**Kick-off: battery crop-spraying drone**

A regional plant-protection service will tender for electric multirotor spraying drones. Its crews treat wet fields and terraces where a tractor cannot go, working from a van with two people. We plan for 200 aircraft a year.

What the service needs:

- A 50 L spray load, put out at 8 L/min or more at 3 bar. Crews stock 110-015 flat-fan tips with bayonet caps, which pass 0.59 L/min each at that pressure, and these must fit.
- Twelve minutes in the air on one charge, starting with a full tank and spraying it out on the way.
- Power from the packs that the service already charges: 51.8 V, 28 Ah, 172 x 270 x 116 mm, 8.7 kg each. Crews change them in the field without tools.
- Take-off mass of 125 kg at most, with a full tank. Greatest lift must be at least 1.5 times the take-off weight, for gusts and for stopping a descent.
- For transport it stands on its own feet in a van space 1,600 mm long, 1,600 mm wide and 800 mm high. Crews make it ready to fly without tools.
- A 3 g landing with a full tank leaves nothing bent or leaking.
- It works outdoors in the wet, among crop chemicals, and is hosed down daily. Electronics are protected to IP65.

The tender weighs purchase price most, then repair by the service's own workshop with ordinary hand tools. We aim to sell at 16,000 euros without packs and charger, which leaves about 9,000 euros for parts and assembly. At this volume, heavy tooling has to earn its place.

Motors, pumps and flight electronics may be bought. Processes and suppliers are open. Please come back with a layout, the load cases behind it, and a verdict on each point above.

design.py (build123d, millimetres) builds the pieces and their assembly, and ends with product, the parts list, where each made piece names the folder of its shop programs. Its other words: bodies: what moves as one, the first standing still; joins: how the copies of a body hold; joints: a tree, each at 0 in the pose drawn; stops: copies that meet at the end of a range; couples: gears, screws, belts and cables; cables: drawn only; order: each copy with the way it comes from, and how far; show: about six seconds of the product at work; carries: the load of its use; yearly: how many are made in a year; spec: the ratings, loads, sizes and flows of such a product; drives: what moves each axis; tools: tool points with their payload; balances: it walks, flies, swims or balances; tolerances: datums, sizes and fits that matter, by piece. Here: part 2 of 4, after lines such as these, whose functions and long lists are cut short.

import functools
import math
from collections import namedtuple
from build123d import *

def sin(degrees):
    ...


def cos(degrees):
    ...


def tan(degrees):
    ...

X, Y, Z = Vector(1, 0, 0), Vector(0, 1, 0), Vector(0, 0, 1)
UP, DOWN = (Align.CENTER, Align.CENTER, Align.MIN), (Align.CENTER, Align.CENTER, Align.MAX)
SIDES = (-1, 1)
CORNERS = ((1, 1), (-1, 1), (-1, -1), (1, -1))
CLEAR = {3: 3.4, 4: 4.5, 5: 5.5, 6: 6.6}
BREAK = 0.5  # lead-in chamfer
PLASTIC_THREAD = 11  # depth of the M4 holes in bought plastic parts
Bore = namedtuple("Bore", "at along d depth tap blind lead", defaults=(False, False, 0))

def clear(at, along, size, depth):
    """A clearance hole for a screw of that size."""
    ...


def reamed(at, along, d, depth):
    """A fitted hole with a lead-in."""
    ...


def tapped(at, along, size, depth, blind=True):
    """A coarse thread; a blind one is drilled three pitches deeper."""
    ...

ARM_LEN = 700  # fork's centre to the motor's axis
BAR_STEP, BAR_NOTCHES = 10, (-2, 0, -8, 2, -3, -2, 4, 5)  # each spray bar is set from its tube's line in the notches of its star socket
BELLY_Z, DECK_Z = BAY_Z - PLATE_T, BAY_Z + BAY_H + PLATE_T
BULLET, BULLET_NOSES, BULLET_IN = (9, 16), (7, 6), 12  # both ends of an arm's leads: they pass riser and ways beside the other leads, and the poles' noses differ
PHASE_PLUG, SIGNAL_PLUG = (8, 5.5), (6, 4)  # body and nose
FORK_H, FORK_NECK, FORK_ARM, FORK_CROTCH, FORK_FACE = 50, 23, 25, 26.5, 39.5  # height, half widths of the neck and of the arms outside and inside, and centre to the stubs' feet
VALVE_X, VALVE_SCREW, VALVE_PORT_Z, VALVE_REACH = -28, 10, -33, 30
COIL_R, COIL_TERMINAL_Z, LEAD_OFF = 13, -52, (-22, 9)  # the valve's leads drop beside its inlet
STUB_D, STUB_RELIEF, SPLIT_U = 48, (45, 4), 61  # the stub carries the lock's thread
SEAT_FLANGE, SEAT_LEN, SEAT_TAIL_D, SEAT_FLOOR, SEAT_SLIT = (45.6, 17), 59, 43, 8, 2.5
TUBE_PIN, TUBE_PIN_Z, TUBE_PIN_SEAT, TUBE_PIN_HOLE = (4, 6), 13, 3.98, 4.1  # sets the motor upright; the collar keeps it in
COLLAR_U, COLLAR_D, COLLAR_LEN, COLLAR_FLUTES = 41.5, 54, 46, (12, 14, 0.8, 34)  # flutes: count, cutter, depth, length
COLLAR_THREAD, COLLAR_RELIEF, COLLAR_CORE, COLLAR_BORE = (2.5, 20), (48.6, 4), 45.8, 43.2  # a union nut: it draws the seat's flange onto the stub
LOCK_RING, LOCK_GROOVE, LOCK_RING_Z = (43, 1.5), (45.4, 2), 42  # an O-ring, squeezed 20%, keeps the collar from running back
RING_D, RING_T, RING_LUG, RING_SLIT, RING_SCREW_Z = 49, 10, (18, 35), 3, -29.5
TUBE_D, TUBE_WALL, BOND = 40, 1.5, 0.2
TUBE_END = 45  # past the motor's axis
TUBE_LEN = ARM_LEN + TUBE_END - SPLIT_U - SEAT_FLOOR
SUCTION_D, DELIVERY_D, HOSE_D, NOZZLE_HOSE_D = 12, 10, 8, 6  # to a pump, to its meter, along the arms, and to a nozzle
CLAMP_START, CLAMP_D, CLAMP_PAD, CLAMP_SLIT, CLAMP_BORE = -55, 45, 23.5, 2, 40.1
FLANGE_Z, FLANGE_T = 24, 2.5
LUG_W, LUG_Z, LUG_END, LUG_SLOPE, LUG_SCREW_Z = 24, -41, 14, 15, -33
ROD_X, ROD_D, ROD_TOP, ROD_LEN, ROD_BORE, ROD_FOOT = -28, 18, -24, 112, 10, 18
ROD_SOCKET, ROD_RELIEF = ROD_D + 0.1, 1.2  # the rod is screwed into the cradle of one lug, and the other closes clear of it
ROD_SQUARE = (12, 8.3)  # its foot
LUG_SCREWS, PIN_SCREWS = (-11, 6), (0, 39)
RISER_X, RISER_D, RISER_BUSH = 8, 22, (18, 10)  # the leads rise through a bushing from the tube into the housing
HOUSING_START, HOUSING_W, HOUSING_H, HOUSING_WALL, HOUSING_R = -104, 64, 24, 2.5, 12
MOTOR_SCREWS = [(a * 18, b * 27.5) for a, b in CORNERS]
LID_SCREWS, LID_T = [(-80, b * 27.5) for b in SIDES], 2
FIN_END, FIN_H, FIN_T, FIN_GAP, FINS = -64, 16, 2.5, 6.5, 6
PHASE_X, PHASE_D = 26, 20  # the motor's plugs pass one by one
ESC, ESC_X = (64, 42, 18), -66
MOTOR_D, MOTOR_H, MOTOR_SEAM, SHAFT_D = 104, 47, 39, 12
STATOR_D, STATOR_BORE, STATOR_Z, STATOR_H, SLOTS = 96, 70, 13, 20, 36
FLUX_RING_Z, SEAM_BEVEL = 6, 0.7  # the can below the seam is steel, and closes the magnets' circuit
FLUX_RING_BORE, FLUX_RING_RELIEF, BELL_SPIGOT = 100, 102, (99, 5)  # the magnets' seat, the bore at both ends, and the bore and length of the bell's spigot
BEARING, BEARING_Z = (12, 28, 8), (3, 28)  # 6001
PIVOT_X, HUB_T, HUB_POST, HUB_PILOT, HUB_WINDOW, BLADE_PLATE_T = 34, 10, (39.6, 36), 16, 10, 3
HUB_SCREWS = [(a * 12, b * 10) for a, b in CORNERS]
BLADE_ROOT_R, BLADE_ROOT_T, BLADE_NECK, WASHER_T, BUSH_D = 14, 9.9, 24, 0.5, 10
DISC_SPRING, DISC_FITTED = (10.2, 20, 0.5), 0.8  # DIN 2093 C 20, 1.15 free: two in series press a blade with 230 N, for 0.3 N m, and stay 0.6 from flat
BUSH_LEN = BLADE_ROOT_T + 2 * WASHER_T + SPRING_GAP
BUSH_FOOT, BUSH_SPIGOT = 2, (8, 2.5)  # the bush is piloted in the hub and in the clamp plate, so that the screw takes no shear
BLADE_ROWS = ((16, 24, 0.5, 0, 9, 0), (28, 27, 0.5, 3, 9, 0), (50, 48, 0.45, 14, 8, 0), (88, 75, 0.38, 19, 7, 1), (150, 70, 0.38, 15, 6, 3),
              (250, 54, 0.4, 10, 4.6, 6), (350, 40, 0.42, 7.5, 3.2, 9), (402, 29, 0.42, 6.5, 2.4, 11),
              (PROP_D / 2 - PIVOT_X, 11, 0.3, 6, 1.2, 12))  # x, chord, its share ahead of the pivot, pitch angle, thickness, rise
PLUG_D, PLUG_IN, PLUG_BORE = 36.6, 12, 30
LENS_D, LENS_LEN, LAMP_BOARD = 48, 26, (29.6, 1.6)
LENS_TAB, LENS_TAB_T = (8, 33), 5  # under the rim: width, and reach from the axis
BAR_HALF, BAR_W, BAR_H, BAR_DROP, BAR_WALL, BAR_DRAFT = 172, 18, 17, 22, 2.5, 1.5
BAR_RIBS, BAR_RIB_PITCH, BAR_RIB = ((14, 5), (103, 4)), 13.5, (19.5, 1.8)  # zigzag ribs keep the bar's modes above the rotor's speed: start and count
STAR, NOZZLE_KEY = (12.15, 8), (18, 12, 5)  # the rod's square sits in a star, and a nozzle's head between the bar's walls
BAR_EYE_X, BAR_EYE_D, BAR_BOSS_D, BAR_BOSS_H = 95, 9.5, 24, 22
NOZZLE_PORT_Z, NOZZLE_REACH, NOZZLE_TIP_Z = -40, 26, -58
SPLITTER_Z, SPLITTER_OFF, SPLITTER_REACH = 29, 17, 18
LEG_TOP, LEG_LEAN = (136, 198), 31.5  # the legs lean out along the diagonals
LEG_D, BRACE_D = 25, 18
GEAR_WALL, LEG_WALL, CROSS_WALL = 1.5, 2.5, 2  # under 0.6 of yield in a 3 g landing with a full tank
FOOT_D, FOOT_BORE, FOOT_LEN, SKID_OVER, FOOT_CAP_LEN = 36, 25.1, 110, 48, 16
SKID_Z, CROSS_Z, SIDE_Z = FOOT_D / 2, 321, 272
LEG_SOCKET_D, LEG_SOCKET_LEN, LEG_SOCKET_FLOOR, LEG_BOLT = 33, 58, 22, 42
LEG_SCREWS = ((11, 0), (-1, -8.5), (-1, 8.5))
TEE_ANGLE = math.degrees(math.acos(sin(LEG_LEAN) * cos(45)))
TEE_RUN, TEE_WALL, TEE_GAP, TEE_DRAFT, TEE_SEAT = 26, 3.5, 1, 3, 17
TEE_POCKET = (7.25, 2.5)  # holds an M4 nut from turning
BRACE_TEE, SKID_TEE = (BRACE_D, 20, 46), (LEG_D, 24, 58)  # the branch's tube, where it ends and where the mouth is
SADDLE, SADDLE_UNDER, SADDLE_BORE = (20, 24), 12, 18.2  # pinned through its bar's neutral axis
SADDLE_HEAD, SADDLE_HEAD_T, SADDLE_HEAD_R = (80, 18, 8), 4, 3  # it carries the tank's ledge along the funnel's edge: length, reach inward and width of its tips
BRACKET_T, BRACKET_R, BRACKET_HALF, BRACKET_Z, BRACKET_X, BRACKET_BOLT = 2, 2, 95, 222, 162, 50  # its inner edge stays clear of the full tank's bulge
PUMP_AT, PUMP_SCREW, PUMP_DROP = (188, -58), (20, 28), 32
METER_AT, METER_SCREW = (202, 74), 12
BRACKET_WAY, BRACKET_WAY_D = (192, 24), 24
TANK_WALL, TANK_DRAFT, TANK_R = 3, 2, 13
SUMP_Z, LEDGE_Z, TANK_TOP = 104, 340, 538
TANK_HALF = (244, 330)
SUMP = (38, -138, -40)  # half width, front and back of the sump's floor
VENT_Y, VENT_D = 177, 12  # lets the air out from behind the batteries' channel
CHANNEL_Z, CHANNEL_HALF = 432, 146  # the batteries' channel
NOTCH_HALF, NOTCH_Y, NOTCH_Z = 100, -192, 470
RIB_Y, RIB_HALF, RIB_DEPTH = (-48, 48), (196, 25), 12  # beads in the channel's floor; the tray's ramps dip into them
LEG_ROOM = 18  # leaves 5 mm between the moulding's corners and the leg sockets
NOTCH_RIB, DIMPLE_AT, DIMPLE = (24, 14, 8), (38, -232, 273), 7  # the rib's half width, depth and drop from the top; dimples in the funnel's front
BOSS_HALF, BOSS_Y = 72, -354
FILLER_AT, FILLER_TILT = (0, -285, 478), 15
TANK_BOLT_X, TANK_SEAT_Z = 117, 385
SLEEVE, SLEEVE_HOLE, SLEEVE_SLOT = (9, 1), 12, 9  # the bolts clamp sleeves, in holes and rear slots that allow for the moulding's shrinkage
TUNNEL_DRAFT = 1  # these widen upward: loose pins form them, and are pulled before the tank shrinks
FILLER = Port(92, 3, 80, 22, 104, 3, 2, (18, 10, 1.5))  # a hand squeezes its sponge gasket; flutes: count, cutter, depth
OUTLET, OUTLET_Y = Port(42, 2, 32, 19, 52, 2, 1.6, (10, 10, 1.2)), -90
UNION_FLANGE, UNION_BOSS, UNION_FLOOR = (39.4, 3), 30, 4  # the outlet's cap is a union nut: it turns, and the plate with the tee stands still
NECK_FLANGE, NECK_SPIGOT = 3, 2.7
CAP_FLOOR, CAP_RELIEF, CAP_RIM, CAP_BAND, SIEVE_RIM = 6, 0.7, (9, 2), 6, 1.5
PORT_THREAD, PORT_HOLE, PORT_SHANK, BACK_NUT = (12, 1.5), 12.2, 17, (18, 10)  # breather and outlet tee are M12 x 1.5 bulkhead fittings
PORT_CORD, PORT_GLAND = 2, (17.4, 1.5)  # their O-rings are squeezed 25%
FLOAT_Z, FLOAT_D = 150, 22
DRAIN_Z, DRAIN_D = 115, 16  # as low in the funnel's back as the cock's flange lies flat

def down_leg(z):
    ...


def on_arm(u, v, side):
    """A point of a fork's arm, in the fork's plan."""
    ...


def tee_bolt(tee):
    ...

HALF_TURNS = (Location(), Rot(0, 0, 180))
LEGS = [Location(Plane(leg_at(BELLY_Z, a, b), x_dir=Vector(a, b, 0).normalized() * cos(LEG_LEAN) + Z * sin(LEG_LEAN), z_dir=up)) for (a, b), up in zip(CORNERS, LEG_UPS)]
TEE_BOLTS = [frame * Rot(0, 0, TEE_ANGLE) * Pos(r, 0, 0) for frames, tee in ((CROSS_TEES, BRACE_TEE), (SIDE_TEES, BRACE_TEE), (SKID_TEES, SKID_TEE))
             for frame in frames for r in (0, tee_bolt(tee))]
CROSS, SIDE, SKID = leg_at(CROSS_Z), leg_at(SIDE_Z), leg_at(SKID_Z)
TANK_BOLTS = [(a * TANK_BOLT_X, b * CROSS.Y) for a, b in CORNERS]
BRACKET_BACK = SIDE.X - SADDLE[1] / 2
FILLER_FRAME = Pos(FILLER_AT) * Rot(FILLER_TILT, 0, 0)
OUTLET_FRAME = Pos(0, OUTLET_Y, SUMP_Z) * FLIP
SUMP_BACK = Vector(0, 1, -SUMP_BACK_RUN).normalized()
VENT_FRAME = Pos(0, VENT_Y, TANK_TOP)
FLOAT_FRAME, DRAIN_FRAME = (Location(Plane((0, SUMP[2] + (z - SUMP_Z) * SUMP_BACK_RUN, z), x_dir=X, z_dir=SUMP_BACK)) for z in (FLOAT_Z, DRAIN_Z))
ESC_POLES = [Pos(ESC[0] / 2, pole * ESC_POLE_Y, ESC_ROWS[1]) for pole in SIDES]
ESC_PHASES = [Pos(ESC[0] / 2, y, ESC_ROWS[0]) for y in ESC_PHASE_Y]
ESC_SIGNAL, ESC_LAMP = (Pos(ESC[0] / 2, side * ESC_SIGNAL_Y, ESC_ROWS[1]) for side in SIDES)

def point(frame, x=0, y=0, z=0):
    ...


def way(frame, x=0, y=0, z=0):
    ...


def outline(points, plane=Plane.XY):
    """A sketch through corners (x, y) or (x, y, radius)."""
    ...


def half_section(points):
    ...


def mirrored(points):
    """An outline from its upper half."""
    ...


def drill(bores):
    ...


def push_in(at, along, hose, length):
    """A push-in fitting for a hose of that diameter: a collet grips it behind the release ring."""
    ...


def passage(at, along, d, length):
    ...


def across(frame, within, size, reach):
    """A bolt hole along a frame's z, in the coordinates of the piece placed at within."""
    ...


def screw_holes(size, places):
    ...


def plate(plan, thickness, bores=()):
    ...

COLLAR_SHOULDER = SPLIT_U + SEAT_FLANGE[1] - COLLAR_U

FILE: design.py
COLLAR_OUTSIDE = [(COLLAR_D / 2 - 1, 0), (COLLAR_D / 2, 1), (COLLAR_D / 2, COLLAR_LEN - 6), (COLLAR_D / 2 - 1.5, COLLAR_LEN)]
COLLAR_MOUTH = STUB_D / 2 + 1  # the taper draws an arm home that stands a little short


def flutes(outside, count, cutter, depth, length, z):
    """Finger grooves round a grip, from z upward."""
    with BuildSketch(Plane.XY.offset(z)) as grooves:
        with PolarLocations((outside + cutter) / 2 - depth, count):
            Circle(cutter / 2)
    return extrude(grooves.sketch, length, mode=Mode.SUBTRACT)


def make_lock_collar():
    start, end = COLLAR_THREAD
    bore, core, relief, groove = COLLAR_BORE / 2, COLLAR_CORE / 2, COLLAR_RELIEF[0] / 2, LOCK_GROOVE[0] / 2
    near, far = (LOCK_RING_Z + side * LOCK_GROOVE[1] / 2 for side in SIDES)
    inside = [(bore, COLLAR_LEN), (bore, far), (groove, far), (groove, near), (bore, near), (bore, COLLAR_SHOULDER), (core, COLLAR_SHOULDER),
              (core, end + COLLAR_RELIEF[1]), (relief, end + COLLAR_RELIEF[1]), (relief, end), (STUB_D / 2, end), (STUB_D / 2, start), (COLLAR_MOUTH, 0)]
    with BuildPart() as collar:
        revolve(half_section(COLLAR_OUTSIDE + inside), Axis.Z)
        flutes(COLLAR_D, *COLLAR_FLUTES, 0)
    return collar.part


def clamp_ring_plan():
    with BuildSketch() as plan:
        Circle(RING_D / 2)
        Rectangle(*RING_LUG, align=(Align.CENTER, Align.MAX))
        fillet(plan.vertices().group_by(Axis.Y)[1], 3.5)
        fillet(plan.vertices().group_by(Axis.Y)[0], 1.5)
    return plan.sketch


RING_HOLES = [clear((-RING_LUG[0] / 2, RING_SCREW_Z, RING_T / 2), X, 4, RING_LUG[0] / 2), tapped((RING_LUG[0] / 2, RING_SCREW_Z, RING_T / 2), -X, 4, RING_LUG[0] / 2, blind=False)]


def make_clamp_ring():
    with BuildPart() as ring:
        extrude(clamp_ring_plan(), RING_T)
        passage((0, 0, 0), Z, SEAT_TAIL_D, RING_T)
        chamfer(ring.edges().filter_by(GeomType.CIRCLE).filter_by(lambda e: abs(e.radius - SEAT_TAIL_D / 2) < 0.01), BREAK)
        Box(RING_SLIT, RING_D, RING_T, align=(Align.CENTER, Align.MAX, Align.MIN), mode=Mode.SUBTRACT)
        drill(RING_HOLES)
    return ring.part


def tube(d, wall, start, end, axis, holes):
    with BuildPart() as pipe:
        with BuildSketch(Plane(axis * start, z_dir=axis)):
            Circle(d / 2)
            Circle(d / 2 - wall, mode=Mode.SUBTRACT)
        extrude(amount=end - start)
        drill(holes)
    return pipe.part


PIN_HOLE = CLEAR[3]
TUBE_HOLES = [Bore(Vector(RISER_X, 0, TUBE_D / 2), -Z, RISER_D, 12), *(Bore(Vector(x, side * TUBE_D / 2, 0), Y * -side, PIN_HOLE, 2 * TUBE_WALL) for x in PIN_SCREWS for side in SIDES),
              *(Bore(Vector(SPLIT_U + TUBE_PIN_Z - ARM_LEN, side * TUBE_D / 2, 0), Y * -side, TUBE_PIN_HOLE, 2 * TUBE_WALL) for side in SIDES)]


def make_arm_tube():
    return tube(TUBE_D, TUBE_WALL, TUBE_END - TUBE_LEN, TUBE_END, X, TUBE_HOLES)


# ---------------------------------------------------------------- motor mount
def clamp_section():
    """The extruded section: ring, flange, two pads for the pin screws, and the lugs."""
    with BuildSketch() as section:
        Circle(CLAMP_D / 2)
        Rectangle(2 * CLAMP_PAD, 10)
        Rectangle(LUG_W, -LUG_Z, align=(Align.CENTER, Align.MAX))
        Rectangle(LUG_W + 4, FLANGE_Z, align=(Align.CENTER, Align.MIN))
        with Locations((0, FLANGE_Z)):
            Rectangle(HOUSING_W, FLANGE_T, align=(Align.CENTER, Align.MAX))
        with Locations(Rot(0, 0, -90)):
            Circle(CLAMP_BORE / 2, mode=Mode.SUBTRACT)
        fillet(section.vertices().filter_by(lambda v: abs(v.X) > CLAMP_SLIT and (v.Y < -10 or 10 < v.Y < FLANGE_Z - 1) and abs(v.X) < HOUSING_W / 2 - 1), 1)
    return section.sketch


HOUSING_PLAN = mirrored([(TUBE_END, HOUSING_W / 2, HOUSING_R), (HOUSING_START, HOUSING_W / 2, HOUSING_R)])
LUG_CUT_Z = -CLAMP_D / 2 - 0.5
LUG_HOLES = [hole for x in LUG_SCREWS for hole in (clear((x, -LUG_W / 2, LUG_SCREW_Z), Y, 4, LUG_W / 2), tapped((x, LUG_W / 2, LUG_SCREW_Z), -Y, 4, LUG_W / 2, blind=False))]
ROD_SCREW_HOLE = clear((ROD_X, -LUG_W / 2, LUG_SCREW_Z), Y, 4, LUG_W / 2)
PAD_TAPS = [tapped((x, side * CLAMP_PAD, 0), Y * -side, 3, 6, blind=False) for x in PIN_SCREWS for side in SIDES]


def rod_socket():
    with BuildSketch() as socket:
        with Locations((ROD_X, (ROD_SOCKET - ROD_D + ROD_RELIEF) / 2)):
            SlotCenterToCenter(ROD_RELIEF, ROD_SOCKET, rotation=90)
    return socket.sketch


def make_tube_clamp():
    with BuildPart() as clamp:
        extrude(Plane.YZ.offset(CLAMP_START) * clamp_section(), TUBE_END - CLAMP_START, dir=X)
        extrude(outline(HOUSING_PLAN), -LUG_Z, both=True, mode=Mode.INTERSECT)
        with Locations((LUG_END, 0, LUG_CUT_Z)):
            Box(TUBE_END, HOUSING_W, -LUG_Z, align=(Align.MIN, Align.CENTER, Align.MAX), mode=Mode.SUBTRACT)
        Box(-2 * CLAMP_START, CLAMP_SLIT, -LUG_Z, align=DOWN, mode=Mode.SUBTRACT)
        extrude(outline([(CLAMP_START, LUG_CUT_Z), (CLAMP_START, LUG_Z), (CLAMP_START + LUG_SLOPE, LUG_Z)], Plane.XZ), LUG_W, both=True, mode=Mode.SUBTRACT)
        extrude(Pos(0, 0, LUG_Z) * rod_socket(), ROD_TOP - LUG_Z, dir=Z, mode=Mode.SUBTRACT)
        chamfer(clamp.faces().sort_by(Axis.Z)[:2].edges().filter_by(lambda e: abs(e.center().X - ROD_X) < ROD_D / 2 + 1), BREAK)
        passage((RISER_X, 0, FLANGE_Z), -Z, RISER_D, 12)
        drill([reamed((CLAMP_START, 0, 0), X, CLAMP_BORE, 1), *LUG_HOLES, ROD_SCREW_HOLE, *PAD_TAPS, *(clear((x, y, FLANGE_Z), -Z, 4, FLANGE_T) for x, y in MOTOR_SCREWS)])
    return clamp.part


def make_riser_bushing():
    (bore, length), r = RISER_BUSH, RISER_D / 2
    return turned([(bore / 2, 1.5, 1), (r + 1.5, 1.5), (r + 1.5, 0), (r, 0), (r, -length), (bore / 2, -length, 1)])


def housing_pocket():
    with BuildSketch() as pocket:
        add(outline(HOUSING_PLAN))
        offset(amount=-HOUSING_WALL)
        with Locations(MOTOR_SCREWS + LID_SCREWS):
            Circle(4.5, mode=Mode.SUBTRACT)
        boss = [Vector(p) for p in MOTOR_SCREWS + LID_SCREWS]
        fillet(pocket.vertices().filter_by(lambda v: any(abs((Vector(v) - p).length - 4.5) < 0.01 and abs(v.Y) > abs(p.Y) + 1 for p in boss)), 5.5)
    return pocket.sketch


def housing_fins():
    with BuildSketch() as fins:
        with Locations(((HOUSING_START + 4 + FIN_END) / 2, 0)):
            with GridLocations(0, FIN_T + FIN_GAP, 1, FINS):
                SlotOverall(FIN_END - HOUSING_START - 4, FIN_T)
    return fins.sketch


LID_TAPS = [tapped((x, y, 0), Z, 4, 8) for x, y in LID_SCREWS]


def make_controller_housing():
    with BuildPart() as housing:
        extrude(outline(HOUSING_PLAN), HOUSING_H)
        extrude(Pos(0, 0, HOUSING_H) * housing_fins(), FIN_H, dir=Z)
        extrude(housing_pocket(), HOUSING_H - HOUSING_WALL, dir=Z, mode=Mode.SUBTRACT)
        passage((PHASE_X, 0, 0), Z, PHASE_D, HOUSING_H)
        drill([*(clear((x, y, 0), Z, 4, HOUSING_H) for x, y in MOTOR_SCREWS), *LID_TAPS])
    return housing.part


def housing_lid_plan():
    with BuildSketch() as plan:
        add(outline(mirrored([(CLAMP_START - 0.5, HOUSING_W / 2, 1), (HOUSING_START, HOUSING_W / 2, HOUSING_R)])))
        screw_holes(4, LID_SCREWS)
    return plan.sketch


def make_housing_lid():
    return plate(housing_lid_plan(), LID_T)


PLUG_HOLES = [Bore(Vector(side * PLUG_D / 2, 0, PIN_SCREWS[1] - TUBE_END), X * -side, PIN_HOLE, 6) for side in SIDES]
PLUG_OUTSIDE = [(PLUG_D / 2 - 0.3, -PLUG_IN), (PLUG_D / 2, 0), (CLAMP_D / 2 - 1, 0), (CLAMP_D / 2 - 1.2, 3, 1.5), (PLUG_D / 2, 3.2, 1), (PLUG_D / 2 - 0.5, 8, 3), (0, 8)]
PLUG_INSIDE = [(0, 5.5), (PLUG_D / 2 - 3.2, 5.5, 1), (PLUG_D / 2 - 2.7, -PLUG_IN)]


def make_end_plug():
    with BuildPart() as plug:
        revolve(half_section(PLUG_OUTSIDE + PLUG_INSIDE), Axis.Z)
        drill(PLUG_HOLES)
    return plug.part


LENS_SEAT = 3
LENS_OUTSIDE = [(PLUG_D / 2 - BREAK, -PLUG_IN), (PLUG_D / 2, BREAK - PLUG_IN), (PLUG_D / 2, 0), (LENS_D / 2, 0), (LENS_D / 2, 8, 1.5), (20, 8), (19.5, 16, 1.5), (15.5, 16), (15, 21, 1.5), (10.5, 21), (9, LENS_LEN, 4), (0, LENS_LEN)]
LENS_INSIDE = [(0, 14), (PLUG_BORE / 2 - 1.5, 14), (PLUG_BORE / 2 - 1.5, LENS_SEAT), (PLUG_BORE / 2, LENS_SEAT), (PLUG_BORE / 2, -PLUG_IN)]


def lens_rim_plan():
    with BuildSketch() as plan:
        Circle(LENS_D / 2)
        Rectangle(*LENS_TAB, align=(Align.CENTER, Align.MAX))
        fillet(plan.vertices().group_by(Axis.Y)[1], 3.5)
        fillet(plan.vertices().group_by(Axis.Y)[0], 2)
    return plan.sketch


def make_lamp_lens():
    with BuildPart() as lens:
        extrude(lens_rim_plan(), LENS_TAB_T)
        passage((0, 0, 0), Z, PLUG_BORE, LENS_TAB_T)
        revolve(half_section(LENS_OUTSIDE + LENS_INSIDE), Axis.Z)
        drill(PLUG_HOLES)
    return lens.part


# ---------------------------------------------------------------- motor, bought as one unit
def ring(bore, outside, z, height):
    with BuildPart() as part:
        revolve(half_section([(bore / 2, z), (outside / 2, z), (outside / 2, z + height), (bore / 2, z + height)]), Axis.Z)
    return part.part


MOTOR_THREAD = 8


def make_motor_base():
    seat, top = BEARING[1] / 2, BEARING_Z[1] + BEARING[2]
    with BuildPart() as base:
        revolve(half_section([(seat, 0), (40, 0), (48, 5), (48, 7), (38, 7), (38, MOTOR_THREAD), (28, MOTOR_THREAD), (28, 4), (18, 4), (18, 21), (STATOR_BORE / 2 - 3, 21),
                              (STATOR_BORE / 2 - 3, STATOR_Z), (STATOR_BORE / 2, STATOR_Z), (STATOR_BORE / 2, STATOR_Z + STATOR_H), (STATOR_BORE / 2 - 3, STATOR_Z + STATOR_H),
                              (STATOR_BORE / 2 - 3, 24), (18, 24), (18, top), (seat, top), (seat, BEARING_Z[1]), (seat - 2, BEARING_Z[1]),
                              (seat - 2, BEARING_Z[0] + BEARING[2]), (seat, BEARING_Z[0] + BEARING[2])]), Axis.Z)
        drill([tapped((x, y, 0), Z, 4, MOTOR_THREAD, blind=False) for x, y in MOTOR_SCREWS])
    return base.part


@functools.cache
def make_motor_stator():
    with BuildPart() as stator:
        with BuildSketch(Plane.XY.offset(STATOR_Z)):
            Circle(STATOR_D / 2)
            Circle(STATOR_BORE / 2, mode=Mode.SUBTRACT)
            with PolarLocations(STATOR_D / 2 - 4, SLOTS):
                Rectangle(12, 3.6, mode=Mode.SUBTRACT)
        extrude(amount=STATOR_H)
    return stator.part


def make_motor_winding():
    teeth = make_motor_stator()
    with BuildPart() as winding:
        revolve(half_section([(38.5, STATOR_Z - 4), (46, STATOR_Z - 4), (46, STATOR_Z + STATOR_H + 4), (38.5, STATOR_Z + STATOR_H + 4)]), Axis.Z)
        add(teeth, mode=Mode.SUBTRACT)
    return winding.part


def make_motor_magnets():
    return ring(STATOR_D + 1, FLUX_RING_BORE, STATOR_Z, STATOR_H)


def make_motor_flux_ring():
    r, seat, relief, top = MOTOR_D / 2, FLUX_RING_BORE / 2, FLUX_RING_RELIEF / 2, STATOR_Z + STATOR_H
    with BuildPart() as can:
        revolve(half_section([(relief, FLUX_RING_Z), (r, FLUX_RING_Z), (r, MOTOR_SEAM - SEAM_BEVEL), (r - SEAM_BEVEL, MOTOR_SEAM), (relief, MOTOR_SEAM),
                              (relief, top), (seat, top), (seat, STATOR_Z), (relief, STATOR_Z)]), Axis.Z)
    return can.part


def make_motor_bearing():
    with BuildPart() as bearing:
        add(ring(BEARING[0] + 0.04, BEARING[1], 0, BEARING[2]))
        for z in (0, BEARING[2] - 0.5):
            add(ring(17, 24, z, 0.5), mode=Mode.SUBTRACT)
    return bearing.part


ROTOR_THREAD = 9


def make_motor_rotor():
    r, shaft, top = MOTOR_D / 2, SHAFT_D / 2, BEARING_Z[1] + BEARING[2]
    inside, outside, end = BELL_SPIGOT[0] / 2, FLUX_RING_RELIEF / 2, MOTOR_SEAM - BELL_SPIGOT[1]
    spigot = [(inside, MOTOR_H - 7), (inside, end), (outside, end), (outside, MOTOR_SEAM), (r - SEAM_BEVEL, MOTOR_SEAM), (r, MOTOR_SEAM + SEAM_BEVEL)]
    with BuildPart() as bell:
        revolve(half_section([(0, 1), (8, 1), (8, BEARING_Z[0]), (shaft, BEARING_Z[0]), (shaft, top + 0.05), (8, top + 0.05), (8, MOTOR_H - ROTOR_THREAD), (21, MOTOR_H - ROTOR_THREAD),
                              (23, MOTOR_H - 3), (r - 5, MOTOR_H - 4.5), *spigot, (r, MOTOR_H - 4), (r - 3, MOTOR_H - 1.5), (30, MOTOR_H),
                              (HUB_PILOT / 2 - 0.02, MOTOR_H), (HUB_PILOT / 2 - 0.02, MOTOR_H + 3), (0, MOTOR_H + 3)]), Axis.Z)
        drill([tapped((x, y, MOTOR_H), -Z, 4, ROTOR_THREAD, blind=False) for x, y in HUB_SCREWS])
    return bell.part


def case(size, radius):
    """A cased module that stands on z = 0."""
    with BuildPart() as module:
        Box(*size, align=UP)
        fillet(module.edges().filter_by(Axis.Z), radius)
        chamfer(module.faces().sort_by(Axis.Z)[-1].edges(), 1)
    return module.part


def make_speed_controller():
    body = case(ESC, 4)
    with BuildPart() as controller:
        add(body)
        for socket, nose in (*zip(ESC_POLES, BULLET_NOSES), *((phase, PHASE_PLUG[1]) for phase in ESC_PHASES), (ESC_SIGNAL, SIGNAL_PLUG[1]), (ESC_LAMP, SIGNAL_PLUG[1])):
            passage(socket.position, -X, nose, BULLET_IN)
    return controller.part


# ---------------------------------------------------------------- propeller
def hub_waist():
    """The hub's and the clamp plate's outline: round ends that widen to the post."""
    half = [(PIVOT_X + BLADE_ROOT_R, BLADE_ROOT_R - 1, BLADE_ROOT_R - 2), (HUB_POST[0] / 2, HUB_POST[1] / 2, 20)]
    return mirrored(half + [(-p[0], *p[1:]) for p in reversed(half)])


HUB_POST_PLAN = [(a * HUB_POST[0] / 2, b * (HUB_POST[1] / 2 - 1), 2) for a, b in CORNERS]
HUB_WINDOWS = [Bore(Vector(0, side * HUB_POST[1] / 2, HUB_T + BUSH_LEN / 2 - 1), Y * -side, HUB_WINDOW, HUB_POST[1] / 2 - 4) for side in SIDES]
BUSH_SEATS = [Bore(Vector(side * PIVOT_X, 0, HUB_T), -Z, BUSH_D, BUSH_FOOT) for side in SIDES]
SPIGOT_HOLES = [Bore(Vector(side * PIVOT_X, 0, 0), Z, BUSH_SPIGOT[0], BLADE_PLATE_T, lead=0.2) for side in SIDES]


def make_propeller_hub():
    with BuildPart() as hub:
        extrude(outline(hub_waist()), HUB_T)
        extrude(outline(HUB_POST_PLAN, Plane.XY.offset(HUB_T)), BUSH_LEN)
        drill([reamed((0, 0, 0), Z, HUB_PILOT, HUB_T + BUSH_LEN), *HUB_WINDOWS, *BUSH_SEATS, *(clear((x, y, 0), Z, 4, HUB_T + BUSH_LEN) for x, y in HUB_SCREWS), *(tapped((side * PIVOT_X, 0, 0), Z, 6, HUB_T, blind=False) for side in SIDES)])
    return hub.part


def blade_plate_plan():
    with BuildSketch() as plan:
        add(outline(hub_waist()))
        Circle(HUB_PILOT / 2, mode=Mode.SUBTRACT)
        screw_holes(4, HUB_SCREWS)
    return plan.sketch


def make_blade_plate():
    return plate(blade_plate_plan(), BLADE_PLATE_T, SPIGOT_HOLES)


BUSH_BORE, BUSH_EDGE, BUSH_TOP = 6.2, 0.3, BUSH_LEN + BUSH_SPIGOT[1]
JOURNAL_R, SPIGOT_R = BUSH_D / 2 - 0.03, BUSH_SPIGOT[0] / 2 - 0.05
BUSH_OUTSIDE = [(JOURNAL_R - BUSH_EDGE, -BUSH_FOOT), (JOURNAL_R, BUSH_EDGE - BUSH_FOOT), (JOURNAL_R, BUSH_LEN), (SPIGOT_R, BUSH_LEN),
                (SPIGOT_R, BUSH_TOP - BUSH_EDGE), (SPIGOT_R - BUSH_EDGE, BUSH_TOP)]


def make_blade_bush():
    with BuildPart() as bush:
        revolve(half_section([(BUSH_BORE / 2, -BUSH_FOOT), *BUSH_OUTSIDE, (BUSH_BORE / 2, BUSH_TOP)]), Axis.Z)
    return bush.part


def make_disc_spring():
    """As fitted, standing on its outer edge."""
    bore, outside, thick = DISC_SPRING
    return turned([(outside / 2, 0), (outside / 2, thick), (bore / 2, DISC_FITTED), (bore / 2, DISC_FITTED - thick)])


def aerofoil(x, chord, ahead, pitch, thick, rise, hand):
    blunt = max(0, 1 - pitch / 12) if x < 60 else 0
    points = []
    for k in range(14):
        c, s = cos(360 * k / 14), sin(360 * k / 14)
        y = chord * (ahead - (1 - c) / 2)
        z = thick / 2 * s * (1 + 0.55 * (1 - blunt) * c) + (1 - blunt) * 0.035 * chord * s * s
        points.append(Vector(x, hand * (y * cos(pitch) - z * sin(pitch)), rise + y * sin(pitch) + z * cos(pitch)))
    return Wire([Edge.make_spline(points[:8], parameters=list(range(8))), Edge.make_spline([*points[7:], points[0]], parameters=list(range(8)))])


def blade(hand):
    """hand 1 turns anticlockwise seen from above."""
    with BuildPart() as wing:
        add(Solid.make_loft([aerofoil(*row, hand) for row in BLADE_ROWS]))
        with BuildSketch():
            Circle(BLADE_ROOT_R)
            Rectangle(BLADE_NECK, 2 * BLADE_ROOT_R, align=(Align.MIN, Align.CENTER))
            Circle(BUSH_D / 2, mode=Mode.SUBTRACT)
        extrude(amount=BLADE_ROOT_T / 2, both=True)
    return wing.part


def make_ccw_blade():
    return blade(1)


def make_cw_blade():
    return blade(-1)


# ---------------------------------------------------------------- spray bar and nozzles
ROD_OUTSIDE = [(ROD_D / 2 - BREAK, 0), (ROD_D / 2, BREAK), (ROD_D / 2, ROD_LEN - BREAK), (ROD_D / 2 - BREAK, ROD_LEN)]
ROD_HOLES = [tapped((0, -ROD_D / 2, ROD_LEN + LUG_SCREW_Z - ROD_TOP), Y, 4, ROD_D, blind=False)]


def make_drop_rod():
    with BuildPart() as rod:
        revolve(half_section([(0, 0), *ROD_OUTSIDE, (ROD_BORE / 2, ROD_LEN), (ROD_BORE / 2, ROD_FOOT), (0, ROD_FOOT - ROD_BORE / 2 * tan(20))]), Axis.Z)
        with BuildSketch():
            Circle(ROD_D / 2)
            Rectangle(ROD_SQUARE[0], ROD_SQUARE[0], mode=Mode.SUBTRACT)
        extrude(amount=ROD_SQUARE[1], mode=Mode.SUBTRACT)
        chamfer(rod.faces().sort_by(Axis.Z)[0].edges(), BREAK)
        drill([tapped((0, 0, 0), Z, 5, ROD_FOOT, blind=False), *ROD_HOLES])
    return rod.part


BAR_KNEES = (20, BAR_HALF - 16)
BAR_REACH = BAR_HALF + 50


def bar_below(drop, bulge=0):
    """All that lies under the bar's back, so much lower; the rim bulges under the hose eyes."""
    fall = BAR_DROP / (BAR_KNEES[1] - BAR_KNEES[0])
    eye = [(BAR_EYE_X + dx, -(BAR_EYE_X + dx - BAR_KNEES[0]) * fall - dz * bulge, 12) for dx, dz in ((-22, 0), (-9, 1), (9, 1), (22, 0))] if bulge else []
    half = [(BAR_KNEES[0], 0, 60), *eye, (BAR_KNEES[1], -BAR_DROP, 60), (BAR_REACH, -BAR_DROP), (BAR_REACH, -80)]
    with BuildPart() as under:
        side = [(p[0], p[1] - drop, *p[2:]) for p in half]
        extrude(outline(side + [(-p[0], *p[1:]) for p in reversed(side)], Plane.XZ), 60, both=True)
    return under.part


def bar_solid(inset):
    """The bar's skin, or the room under it, down to well below its rim."""
    deep = BAR_DROP + BAR_H + 10
    grow, under = deep * tan(BAR_DRAFT) - inset, bar_below(inset)
    with BuildPart() as body:
        with BuildSketch(Plane.XY.offset(-deep)):
            SlotCenterToCenter(2 * BAR_HALF, BAR_W - 2 + 2 * grow)
        extrude(amount=deep + 2, taper=BAR_DRAFT)
        add(under, mode=Mode.INTERSECT)
        back = [e for e in body.edges() if e.center().Z > 1 - deep and e.bounding_box().size.Z < BAR_DROP - 1 and e.bounding_box().size.X > 1 and e.bounding_box().min.Z > 1 - deep]
        fillet(back, 3.2 - inset)
        r, foot = BAR_BOSS_D / 2 - inset, deep * tan(BAR_DRAFT)
        top = -inset if inset else BAR_BOSS_H
        revolve(half_section([(0, -deep), (r + foot, -deep), (r - top * tan(BAR_DRAFT), top), (0, top)]), Axis.Z)
    return body.part

def bar_openings():
    """The rod's socket and the holes, which the upper die forms."""
    with BuildPart() as pins:
        with BuildSketch():
            with PolarLocations(0, 90 // BAR_STEP, angular_range=90):
                Rectangle(STAR[0], STAR[0])
        extrude(amount=STAR[1])
        with Locations((0, 0, STAR[1])):
            Cone(ROD_D / 2 + 0.05, ROD_D / 2 + 0.3, BAR_BOSS_H - STAR[1], align=UP)
        for x, d in ((0, CLEAR[5]), *((side * x, d) for side in SIDES for x, d in ((BAR_EYE_X, BAR_EYE_D), (BAR_HALF, CLEAR[4])))):
            with Locations((x, 0, 1)):
                Cylinder(d / 2, BAR_DROP + 6, align=DOWN)
    return pins.part


def bar_room():
    """The room under the bar, between its ribs; the lower die forms it."""
    hollow, rim, deep = bar_solid(BAR_WALL), bar_below(BAR_H - 1), BAR_DROP + BAR_H
    with BuildPart() as room:
        add(hollow)
        with BuildPart(mode=Mode.SUBTRACT):
            for start, count in BAR_RIBS:
                for n, side in ((n, side) for n in range(count) for side in SIDES):
                    with BuildSketch():
                        with Locations((side * (start + (n + 0.5) * BAR_RIB_PITCH), 0)):
                            Rectangle(*BAR_RIB, rotation=45 * side * (-1) ** n)
                    extrude(amount=-deep, taper=0.5)
            add(rim, mode=Mode.SUBTRACT)
    return room.part


def make_spray_bar():
    skin, room, rim, openings = bar_solid(0), bar_room(), bar_below(BAR_H, 5), bar_openings()
    with BuildPart() as bar:
        add(skin)
        add(rim, mode=Mode.SUBTRACT)
        add(room, mode=Mode.SUBTRACT)
        add(openings, mode=Mode.SUBTRACT)
    return bar.part


def make_nozzle_body():
    with BuildPart() as body:
        revolve(half_section([(0, 0), (4.5, 0), (4.5, -15), (6.5, -17), (6.5, -22), (4.5, -24), (4.5, -27), (9, -30), (9, -50), (7.5, -50), (7.5, NOZZLE_TIP_Z - 8), (0, NOZZLE_TIP_Z - 8)]), Axis.Z)
        with BuildSketch():
            with Locations(((NOZZLE_KEY[1] - NOZZLE_KEY[0]) / 2, 0)):
                SlotOverall(*NOZZLE_KEY[:2])
        extrude(amount=-NOZZLE_KEY[2])
        chamfer(body.faces().sort_by(Axis.Z)[-1].edges(), 0.8)
        with Locations(Plane((0, 0, NOZZLE_PORT_Z), z_dir=X)):
            Cylinder(8, 14, align=UP)
            with Locations((0, 0, 12)):
                Cylinder(12.5, 11, align=UP)
                Cylinder(7, 17, align=UP)
        push_in((0, 0, NOZZLE_PORT_Z), -X, NOZZLE_HOSE_D, NOZZLE_REACH)
        passage((0, 0, NOZZLE_PORT_Z), -X, 3, NOZZLE_REACH)
        passage((0, 0, NOZZLE_PORT_Z + 2), -Z, 4, 40)
        drill([tapped((0, 0, 0), -Z, 4, PLASTIC_THREAD, blind=False)])
    return body.part


def make_nozzle_cap():
    with BuildPart() as cap:
        revolve(half_section([(7.5, NOZZLE_TIP_Z + 4), (11.5, NOZZLE_TIP_Z + 4), (11.5, NOZZLE_TIP_Z - 16, 2), (6, NOZZLE_TIP_Z - 16), (5, NOZZLE_TIP_Z - 22), (0.6, NOZZLE_TIP_Z - 22),
                              (2, NOZZLE_TIP_Z - 8), (7.5, NOZZLE_TIP_Z - 8)]), Axis.Z)
        with Locations([(side * 13, 0, NOZZLE_TIP_Z - 7) for side in SIDES]):
            Box(6, 4, 14)
    return cap.part


def make_hose_tee():
    at = Vector(0, SPLITTER_OFF, 0)
    with BuildPart() as tee:
        Cylinder(ROD_D / 2 + 2, 12)
        with Locations(at - Y * 1.5):
            Box(13, 14, 12)
        push_in(at, Z, HOSE_D, SPLITTER_REACH)
        for side in SIDES:
            push_in(at, X * side, NOZZLE_HOSE_D, SPLITTER_REACH)
        passage(at, Z, 4, SPLITTER_REACH)
        passage(at - X * SPLITTER_REACH, X, 3, 2 * SPLITTER_REACH)
        Cylinder(ROD_D / 2, 12, mode=Mode.SUBTRACT)
    return tee.part


HOSE_R = TUBE_D / 2 + HOSE_D / 2 + 1.5


def make_hose_clip():
    with BuildPart() as clip:
        with BuildSketch():
            Circle(TUBE_D / 2 + 1.2)
            with Locations((0, -HOSE_R)):
                Circle(HOSE_D / 2 + 1.6)
                Circle(HOSE_D / 2 + 0.4, mode=Mode.SUBTRACT)
            Circle(TUBE_D / 2, mode=Mode.SUBTRACT)
        extrude(amount=6)
    return clip.part


def make_valve():
    z = VALVE_PORT_Z + FORK_H / 2
    ports = [-X, *(Vector(*on_arm(1, 0, side)) for side in SIDES)]
    with BuildPart() as valve:
        with BuildSketch():
            RectangleRounded(28, 30, 6)
        extrude(amount=-16)
        revolve(half_section([(0, -16), (8, -16), (8, -19), (COIL_R, -19, 1), (COIL_R, -36, 3), (5, -36), (5, -40), (0, -40)]), Axis.Z)
        for port in ports:
            push_in((0, 0, z), port, HOSE_D, VALVE_REACH)
        for port in ports:
            passage((0, 0, z), port, 5, VALVE_REACH)
        drill([tapped((0, side * VALVE_SCREW, 0), -Z, 4, PLASTIC_THREAD, blind=False) for side in SIDES])
    return valve.part


# ---------------------------------------------------------------- landing gear
SOCKET_UP = Vector(sin(LEG_LEAN), 0, cos(LEG_LEAN))
SOCKET_OUT = Vector(cos(LEG_LEAN), 0, -sin(LEG_LEAN))
SOCKET_PEAK = 11
SOCKET_OUTSIDE = [(LEG_SOCKET_D / 2, SOCKET_PEAK), (LEG_SOCKET_D / 2, 6 - LEG_SOCKET_LEN), (LEG_SOCKET_D / 2 - 1.5, -LEG_SOCKET_LEN)]
SOCKET_INSIDE = [((LEG_D + BOND) / 2 + BREAK, -LEG_SOCKET_LEN), ((LEG_D + BOND) / 2, BREAK - LEG_SOCKET_LEN), ((LEG_D + BOND) / 2, -LEG_SOCKET_FLOOR), (0, -LEG_SOCKET_FLOOR)]
SOCKET_TAPS = [tapped(SOCKET_OUT * x + Y * y, -SOCKET_UP, 5, 11) for x, y in LEG_SCREWS]
SOCKET_HOLES = [clear((0, LEG_SOCKET_D / 2, -LEG_BOLT), -Y, 4, LEG_SOCKET_D)]


def make_leg_socket():
    with BuildPart() as socket:
        revolve(half_section([(0, SOCKET_PEAK), *SOCKET_OUTSIDE, *SOCKET_INSIDE]), Axis.Z)
        split(bisect_by=Plane((0, 0, 0), z_dir=SOCKET_UP), keep=Keep.BOTTOM)
        drill(SOCKET_TAPS + SOCKET_HOLES)
    return socket.part


LEG_SPAN = (SKID_TEE[1] - down_leg(SKID_Z), -LEG_SOCKET_FLOOR)
CROSS_HALF, SIDE_HALF, SKID_HALF = CROSS.X - BRACE_TEE[1], SIDE.Y - BRACE_TEE[1], SKID.Y + SKID_OVER
CROSS_BARS = [half * Pos(0, CROSS.Y, CROSS_Z) for half in HALF_TURNS]
SIDE_BARS = [half * Pos(SIDE.X, 0, SIDE_Z) for half in HALF_TURNS]
SKIDS = [half * Pos(SKID.X, 0, SKID_Z) for half in HALF_TURNS]


def leg_holes(k):
    return [*SOCKET_HOLES, *(across(TEE_BOLTS[n], LEGS[k], 4, LEG_D / 2) for n in (2 * k, 8 + 2 * k, 17 + 2 * k))]


CROSS_HOLES = [*(across(TEE_BOLTS[n], CROSS_BARS[0], 4, BRACE_D / 2) for n in (1, 3)), *(clear((side * TANK_BOLT_X, BRACE_D / 2, 0), -Y, 4, BRACE_D) for side in SIDES)]
SIDE_HOLES = [*(across(TEE_BOLTS[n], SIDE_BARS[0], 4, BRACE_D / 2) for n in (9, 15)), *(clear((BRACE_D / 2, side * BRACKET_BOLT, 0), -X, 4, BRACE_D) for side in SIDES)]
SKID_HOLES = [across(TEE_BOLTS[n], SKIDS[0], 4, LEG_D / 2) for n in (16, 22)]


def make_leg_a():
    return tube(LEG_D, LEG_WALL, *LEG_SPAN, Z, leg_holes(0))


def make_leg_b():
    return tube(LEG_D, LEG_WALL, *LEG_SPAN, Z, leg_holes(1))


def make_cross_bar():
    return tube(BRACE_D, CROSS_WALL, -CROSS_HALF, CROSS_HALF, X, CROSS_HOLES)


def make_side_bar():
    return tube(BRACE_D, GEAR_WALL, -SIDE_HALF, SIDE_HALF, Y, SIDE_HOLES)


def make_skid():
    return tube(LEG_D, GEAR_WALL, -SKID_HALF, SKID_HALF, Y, SKID_HOLES)


BRANCH = Vector(cos(TEE_ANGLE), sin(TEE_ANGLE), 0)


def branch_seat(tee):
    return tee[0] / 2 + TEE_WALL + 1


def branch_of(hand):
    return Vector(BRANCH.X, hand * BRANCH.Y, 0)


def tee_tubes(tee, hand, wall, run, branch):
    """The run and the branch, so much thicker than the tubes in them."""
    with BuildPart() as tubes:
        Cylinder(LEG_D / 2 + wall, 2 * run, rotation=(0, 90, 0))
        with Locations(Plane((0, 0, 0), x_dir=-Z, z_dir=branch_of(hand))):
            Cylinder(tee[0] / 2 + wall - 0.01, branch, align=UP)
    return tubes.part


def tee_shell(tee, hand):
    """Half of a tee clamp; hand -1 is the mirror image. Two bolts draw the halves onto the tubes and pin them."""
    skin, bores, branch = tee_tubes(tee, hand, TEE_WALL, TEE_RUN + 1, tee[2] + 1), tee_tubes(tee, hand, 0, 2 * TEE_RUN, 2 * tee[2]), branch_of(hand)
    bolts = [(branch * r, seat) for r, seat in ((0, TEE_SEAT), (tee_bolt(tee), branch_seat(tee)))]
    with BuildPart() as shell:
        add(skin)
        for at, seat in bolts:
            with Locations(at + Z * (seat + TEE_POCKET[1])):
                Cone(6.4, 5.7, 4 + TEE_POCKET[1], align=DOWN)
            with BuildSketch(Plane(at + Z * seat, x_dir=branch)):
                RegularPolygon(TEE_POCKET[0] / 2, 6, major_radius=False)
            extrude(amount=TEE_POCKET[1], mode=Mode.SUBTRACT)
        add(bores, mode=Mode.SUBTRACT)
        split(bisect_by=Plane.XY.offset(TEE_GAP / 2))
        for along, end in ((X, TEE_RUN), (-X, TEE_RUN), (branch, tee[2])):
            with Locations(Plane(along * end, z_dir=along + Z * tan(TEE_DRAFT))):
                Cylinder(LEG_D / 2 + TEE_WALL + 1, TEE_WALL, align=UP, mode=Mode.SUBTRACT)
        drill([clear(at, Z, 4, seat) for at, seat in bolts])
    return shell.part


def make_left_brace_tee():
    return tee_shell(BRACE_TEE, 1)


def make_right_brace_tee():
    return tee_shell(BRACE_TEE, -1)


def make_left_skid_tee():
    return tee_shell(SKID_TEE, 1)


def make_right_skid_tee():
    return tee_shell(SKID_TEE, -1)


def make_foot_sleeve():
    return ring(FOOT_BORE, FOOT_D, 0, FOOT_LEN)


FOOT_CAP_OUTSIDE = [(0, 5), (FOOT_D / 2 - 0.5, 5, 5), (FOOT_D / 2, -FOOT_CAP_LEN)]
FOOT_CAP_INSIDE = [(FOOT_BORE / 2, -FOOT_CAP_LEN), (FOOT_BORE / 2, 0), (0, 0)]


def make_foot_cap():
    with BuildPart() as cap:
        revolve(half_section(FOOT_CAP_OUTSIDE + FOOT_CAP_INSIDE), Axis.Z)
    return cap.part


SADDLE_H = LEDGE_Z - CROSS_Z + SADDLE_UNDER
SADDLE_HOLES = [*(reamed((side * SADDLE[0] / 2, 0, 0), X * -side, SADDLE_BORE, SADDLE[0]) for side in SIDES), clear((0, SADDLE[1] / 2, 0), -Y, 4, SADDLE[1])]
TANK_THREAD = tapped((0, 0, LEDGE_Z - CROSS_Z), -Z, 6, 11, blind=False)


def make_saddle():
    with BuildPart() as saddle:
        with Locations((0, 0, -SADDLE_UNDER)):
            Box(*SADDLE, SADDLE_H, align=UP)
        drill(SADDLE_HOLES)
    return saddle.part


def saddle_head_plan():
    length, reach, tip = SADDLE_HEAD
    wing = [(SADDLE[0] / 2, SADDLE[1] / 2), (length / 2, tip - reach, SADDLE_HEAD_R), (length / 2, -reach, SADDLE_HEAD_R)]
    return outline([*wing, *((-x, *rest) for x, *rest in reversed(wing))], Plane.XY.offset(LEDGE_Z - CROSS_Z))


def make_tank_saddle():
    with BuildPart() as saddle:
        add(make_saddle())
        extrude(saddle_head_plan(), SADDLE_HEAD_T, dir=-Z)
        chamfer(saddle.edges().group_by(Axis.Z)[-1], BREAK)
        drill([TANK_THREAD])
    return saddle.part


def make_tank_sleeve():
    return tube(*SLEEVE, 0, TANK_SEAT_Z - LEDGE_Z, Z, [])


BRACKET_TOP = SIDE_Z + 10
BRACKET_HOLES = [(PUMP_AT[0] + a * PUMP_SCREW[0], PUMP_AT[1] + b * PUMP_SCREW[1]) for a, b in CORNERS] + [(METER_AT[0] + side * METER_SCREW, METER_AT[1]) for side in SIDES]


def make_pump_bracket():
    t, r = BRACKET_T, BRACKET_R
    side = [(BRACKET_X, BRACKET_Z), (BRACKET_BACK, BRACKET_Z, r + t), (BRACKET_BACK, BRACKET_TOP), (BRACKET_BACK - t, BRACKET_TOP), (BRACKET_BACK - t, BRACKET_Z + t, r), (BRACKET_X, BRACKET_Z + t)]
    with BuildPart() as bracket:
        extrude(outline(side, Plane.XZ), BRACKET_HALF, both=True)
        drill([clear((x, y, BRACKET_Z), Z, 4, t) for x, y in BRACKET_HOLES])
        passage((*BRACKET_WAY, BRACKET_Z), Z, BRACKET_WAY_D, t)
        drill([clear((BRACKET_BACK, b * BRACKET_BOLT, SIDE_Z), -X, 4, t) for b in SIDES])
    return bracket.part


# ---------------------------------------------------------------- tank
def fourfold(at, out):
    return sorted({((a * at[0], b * at[1], at[2]), (a * out[0], b * out[1], out[2])) for a, b in CORNERS})


def hull(walls, inset, radius):
    """The rounded body inside these planes (a point and the way out), so far under its skin."""
    core = Solid.make_box(1400, 1400, 1400, Plane((-700, -700, -300)))
    for at, out in walls:
        out = Vector(out).normalized()
        core = core.split(Plane(Vector(at) - out * radius, z_dir=out), Keep.BOTTOM)
    return core.offset_3d([], radius - inset, kind=Kind.ARC)


def tank_tunnels(inset, past):
    """The four bolts' ways, so much wider and so far past each end."""
    d = SLEEVE_HOLE + 2 * inset - 2 * past * tan(TUNNEL_DRAFT)
    with BuildPart() as tunnels:
        with BuildSketch(Plane.XY.offset(LEDGE_Z - past)):
            with Locations(TANK_BOLTS[:2]):
                SlotCenterToCenter(SLEEVE_SLOT, d, rotation=90)
            with Locations(TANK_BOLTS[2:]):
                Circle(d / 2)
        extrude(amount=TANK_SEAT_Z - LEDGE_Z + 2 * past, taper=-TUNNEL_DRAFT)
    return tunnels.part


@functools.cache
def tank_body(inset):
    """The tank's skin, or with the wall as inset its room."""
    d, level = tan(TANK_DRAFT), lambda z, up: ((0, 0, z), (0, 0, up))
    corner = (LEG_TOP[0] - LEG_ROOM, LEG_TOP[1] - LEG_ROOM, BELLY_Z), (1, 1, math.sqrt(2) * tan(LEG_LEAN))
    shoulders = [level(LEDGE_Z, -1), level(TANK_TOP, 1), *fourfold((TANK_HALF[0], 0, LEDGE_Z), (1, 0, d)), *fourfold((TANK_HALF[0] - 4, 0, CHANNEL_Z + 20), (1, 0, tan(7))),
                 *fourfold((0, TANK_HALF[1], LEDGE_Z), (0, 1, d)), *fourfold((0, TANK_HALF[1], TANK_SEAT_Z), (0, 1, 0.82)), *fourfold(*corner)]
    funnel = [level(SUMP_Z, -1), level(LEDGE_Z + 36, 1), *fourfold((SUMP[0], 0, SUMP_Z), (1, 0, -0.82)), *fourfold((TANK_HALF[0] - 10, 0, LEDGE_Z), (1, 0, 0)),
              ((0, SUMP[1], SUMP_Z), (0, -1, -0.6)), ((0, SUMP[2], SUMP_Z), SUMP_BACK), *fourfold((0, CROSS.Y, LEDGE_Z), (0, 1, 0)), *fourfold((202, 254, LEDGE_Z), (1, 1, -0.2))]
    channel = [level(CHANNEL_Z, -1), level(700, 1), *fourfold((400, 0, 0), (1, 0, 0)), *fourfold((0, CHANNEL_HALF, CHANNEL_Z), (0, 1, -d))]
    notch = [level(NOTCH_Z, -1), level(700, 1), *fourfold((NOTCH_HALF, 0, NOTCH_Z), (1, 0, -d)), ((0, NOTCH_Y, NOTCH_Z), (0, 1, -d)), ((0, -500, 0), -Y)]
    boss = [level(LEDGE_Z + 17, -1), (FILLER_AT, way(FILLER_FRAME, z=1)), *fourfold((BOSS_HALF, 0, LEDGE_Z), (1, 0, d)), ((0, BOSS_Y, LEDGE_Z), (0, -1, d)), ((0, NOTCH_Y - 24, NOTCH_Z), (0, 1, d))]
    seats = [[level(TANK_SEAT_Z, -1), level(700, 1), *(((x + side * 18, 0, TANK_SEAT_Z), (side, 0, -d)) for side in SIDES),
              ((0, y - b * 18, TANK_SEAT_Z), (0, -b, -d)), ((0, b * 500, 0), (0, b, 0))] for (x, y), (_, b) in zip(TANK_BOLTS, CORNERS)]
    ribs = [[level(CHANNEL_Z - RIB_DEPTH, -1), level(CHANNEL_Z + 40, 1), *fourfold((RIB_HALF[0], 0, CHANNEL_Z), (1, 0, -0.3)),
             *(((0, y + side * RIB_HALF[1], CHANNEL_Z), (0, side, -0.3)) for side in SIDES)] for y in RIB_Y]
    rib = [level(NOTCH_Z - 30, -1), level(TANK_TOP - NOTCH_RIB[2], 1), *fourfold((NOTCH_RIB[0], 0, NOTCH_Z), (1, 0, d)), ((0, NOTCH_Y - NOTCH_RIB[1], NOTCH_Z), (0, -1, d)), ((0, NOTCH_Y + 24, 0), Y)]
    x, y, z = DIMPLE_AT
    dimples = [[level(z, 1), level(z - 80, -1), ((0, y, z), (0, 1, d)), ((0, -500, 0), -Y), *(((a * x + side * DIMPLE, 0, z), (side, 0, d)) for side in SIDES)] for a in SIDES]
    tunnels = tank_tunnels(inset, 1)
    with BuildPart() as tank:
        add(hull(shoulders, inset, TANK_R))
        for walls, radius, blend, mode in ((funnel, 18, 5, Mode.ADD), (channel, 6, 8, Mode.SUBTRACT), (notch, 12, 7, Mode.SUBTRACT), (rib, 7, 2, Mode.ADD), (boss, 14, 3, Mode.ADD),
                                           *((recess, 7, 6, Mode.SUBTRACT) for recess in seats + ribs), *((dimple, 5, 4, Mode.SUBTRACT) for dimple in dimples)):
            inward = inset if mode == Mode.ADD else -inset
            add(hull(walls, inward, radius), mode=mode)
            fillet(tank.edges(Select.NEW), blend + inward)
        add(tunnels, mode=Mode.SUBTRACT)
        if inset:
            fillet(tank.edges(Select.NEW), 1.7)
    return tank.part


TANK_PORTS = [Bore(point(frame, z=1), way(frame, z=-1), d, TANK_WALL + 2) for frame, d in ((FILLER_FRAME, FILLER.bore + 6), (OUTLET_FRAME, OUTLET.bore + 6), (FLOAT_FRAME, FLOAT_D), (DRAIN_FRAME, DRAIN_D), (VENT_FRAME, VENT_D))]


def make_tank():
    skin, room = tank_body(0), tank_body(TANK_WALL)
    with BuildPart() as tank:
        add(skin)
        add(room, mode=Mode.SUBTRACT)
        drill(TANK_PORTS)
    return tank.part


def neck_relief(port):
    return NECK_FLANGE + port.pitch + 2


def neck_profile(port):
    """Spigot, welding flange, thread relief, thread, and the seat of a strainer's rim."""
    thread, pitch, bore, height, cap = port[:5]
    r, root, relief = thread / 2, thread / 2 - 0.7 * pitch, neck_relief(port)
    return [(bore / 2, -TANK_WALL), (bore / 2 + NECK_SPIGOT, -TANK_WALL), (bore / 2 + NECK_SPIGOT, 0), (cap / 2 - 2, 0), (cap / 2 - 2, NECK_FLANGE),
            (root, NECK_FLANGE), (root, relief), (r, relief), (r, height - 0.7 * pitch), (root, height),
            (bore / 2 + SIEVE_RIM, height), (bore / 2 + SIEVE_RIM, height - SIEVE_RIM), (bore / 2, height - SIEVE_RIM)]


def cap_depth(port):
    return port.height + port.squeezed - NECK_FLANGE - 1


def cap_thread(port):
    """From the run-out to the plain mouth, which pilots the cap over the neck."""
    return -1.5 * (port.pitch + 1), neck_relief(port) - port.height - port.squeezed


GLAND = [(PORT_GLAND[0] / 2, CAP_FLOOR), (PORT_GLAND[0] / 2, CAP_FLOOR - PORT_GLAND[1]), (PORT_HOLE / 2, CAP_FLOOR - PORT_GLAND[1])]
DISH = [(FILLER.cap / 2 - CAP_RIM[0] + CAP_RIM[1], CAP_FLOOR + CAP_RIM[1]), (FILLER.cap / 2 - CAP_RIM[0], CAP_FLOOR)]
UNION_TOP, UNION_CORE, UNION_HOLE = UNION_FLANGE[1] + UNION_FLOOR, UNION_FLANGE[0] + 0.4, UNION_BOSS + 0.5
PLATE_OUTSIDE = [(UNION_BOSS / 2 - BREAK, CAP_FLOOR), (UNION_BOSS / 2, CAP_FLOOR - BREAK), (UNION_BOSS / 2, UNION_FLANGE[1]), (UNION_FLANGE[0] / 2, UNION_FLANGE[1]), (UNION_FLANGE[0] / 2, 0)]


def cap(port, top, floor):
    """z = 0 at the gasket's seat; the thread runs out in a relief round the gasket, and floor leads on from there to the crown."""
    r, outside, deep, (runout, mouth) = port.thread / 2, port.cap / 2, cap_depth(port), cap_thread(port)
    with BuildPart() as part:
        revolve(half_section([(outside - 2, top), (outside, top - 2), (outside, BREAK - deep), (outside - BREAK, -deep),
                              (r + CAP_RELIEF, -deep), (r + CAP_RELIEF, mouth), (r, mouth), (r, runout), (r + CAP_RELIEF, runout), (r + CAP_RELIEF, 0), *floor]), Axis.Z)
        flutes(port.cap, *port.flutes, top + deep - CAP_BAND, CAP_BAND - deep)
    return part.part


def turned(points):
    with BuildPart() as part:
        revolve(half_section(points), Axis.Z)
    return part.part


def make_filler_neck():
    return turned(neck_profile(FILLER))


def make_filler_cap():
    return cap(FILLER, DISH[0][1], [(PORT_HOLE / 2, 0), *reversed(DISH + GLAND)])


def make_outlet_neck():
    return turned(neck_profile(OUTLET))


def make_outlet_cap():
    return cap(OUTLET, UNION_TOP, [(UNION_CORE / 2, 0), (UNION_CORE / 2, UNION_FLANGE[1]), (UNION_HOLE / 2, UNION_FLANGE[1]), (UNION_HOLE / 2, UNION_TOP)])


def make_outlet_plate():
    return turned([*PLATE_OUTSIDE, (PORT_HOLE / 2, 0), *reversed(GLAND)])


def gasket_sizes(port):
    """Bore and outside; the rim springs out behind the cap's thread."""
    return port.bore, port.thread + 1


def make_filler_gasket():
    return ring(*gasket_sizes(FILLER), -FILLER.gasket, FILLER.gasket)


def make_outlet_gasket():
    return ring(*gasket_sizes(OUTLET), -OUTLET.gasket, OUTLET.gasket)


def make_breather():
    return turned([(2, -PORT_SHANK), (PORT_THREAD[0] / 2, -PORT_SHANK), (PORT_THREAD[0] / 2, 0), (11, 0), (11, 6, 3), (0, 6), (0, 3), (2, 3)])


def make_tank_vent():
    r = VENT_D / 2
    return turned([(0, 6), (r + 3, 6, 2), (r + 3, 0), (r, 0), (r, -TANK_WALL - 0.3), (r + 0.5, -TANK_WALL - 0.3), (r - 1, -TANK_WALL - 4), (2, -TANK_WALL - 4), (2, 3), (0, 3)])


def o_ring(bore, cord):
    with BuildPart() as seal:
        Torus((bore + cord) / 2, cord / 2)
    return seal.part


def make_back_nut():
    with BuildPart() as back_nut:
        with BuildSketch():
            RegularPolygon(BACK_NUT[0] / 2, 6, major_radius=False)
            Circle(PORT_THREAD[0] / 2, mode=Mode.SUBTRACT)
        extrude(amount=-BACK_NUT[1])
    return back_nut.part


OUTLET_REACH, OUTLET_PORT = 26, 10


def make_outlet_tee():
    with BuildPart() as tee:
        Cylinder(PORT_THREAD[0] / 2, PORT_SHANK, align=DOWN)
        Cylinder(11, 1.5, align=UP)
        with BuildSketch():
            RegularPolygon(9, 6, major_radius=False, rotation=30)
        extrude(amount=OUTLET_PORT + 9)
        for side in SIDES:
            push_in((0, 0, OUTLET_PORT), X * side, SUCTION_D, OUTLET_REACH)
        passage((-OUTLET_REACH, 0, OUTLET_PORT), X, 9, 2 * OUTLET_REACH)
        passage((0, 0, -PORT_SHANK), Z, 8, PORT_SHANK + OUTLET_PORT + 4)
    return tee.part


def strainer(port):
    """A basket that hangs by its rim in a neck."""
    r, seat = port.bore / 2 - 0.2, port.height - SIEVE_RIM
    with BuildPart() as basket:
        revolve(half_section([(r - 2, seat + 1.2), (r + SIEVE_RIM, seat + 1.2), (r + SIEVE_RIM, seat), (r, seat), (r, 4), (r - 1, 3), (r - 3, -45), (0, -45), (0, -43.5),
                              (r - 4.2, -43.5), (r - 2, 3)]), Axis.Z)
        with Locations((0, 0, -14), (0, 0, -32)):
            for angle in (0, 90):
                Box(2 * r, port.bore / 3, 14, rotation=(0, 0, angle), mode=Mode.SUBTRACT)  # screened windows
    return basket.part


def make_strainer():
    return strainer(OUTLET)


def make_filler_sieve():
    return strainer(FILLER)


def make_float_switch():
    r = FLOAT_D / 2
    return turned([(0, 14), (6, 14), (6, 9), (r + 3, 9), (r + 3, 0), (r, 0), (r, -TANK_WALL - 0.3), (r + 0.5, -TANK_WALL - 0.3), (r - 1, -TANK_WALL - 4),
                   (4, -TANK_WALL - 4), (4, -22), (8.5, -22), (8.5, -62, 3), (0, -62)])
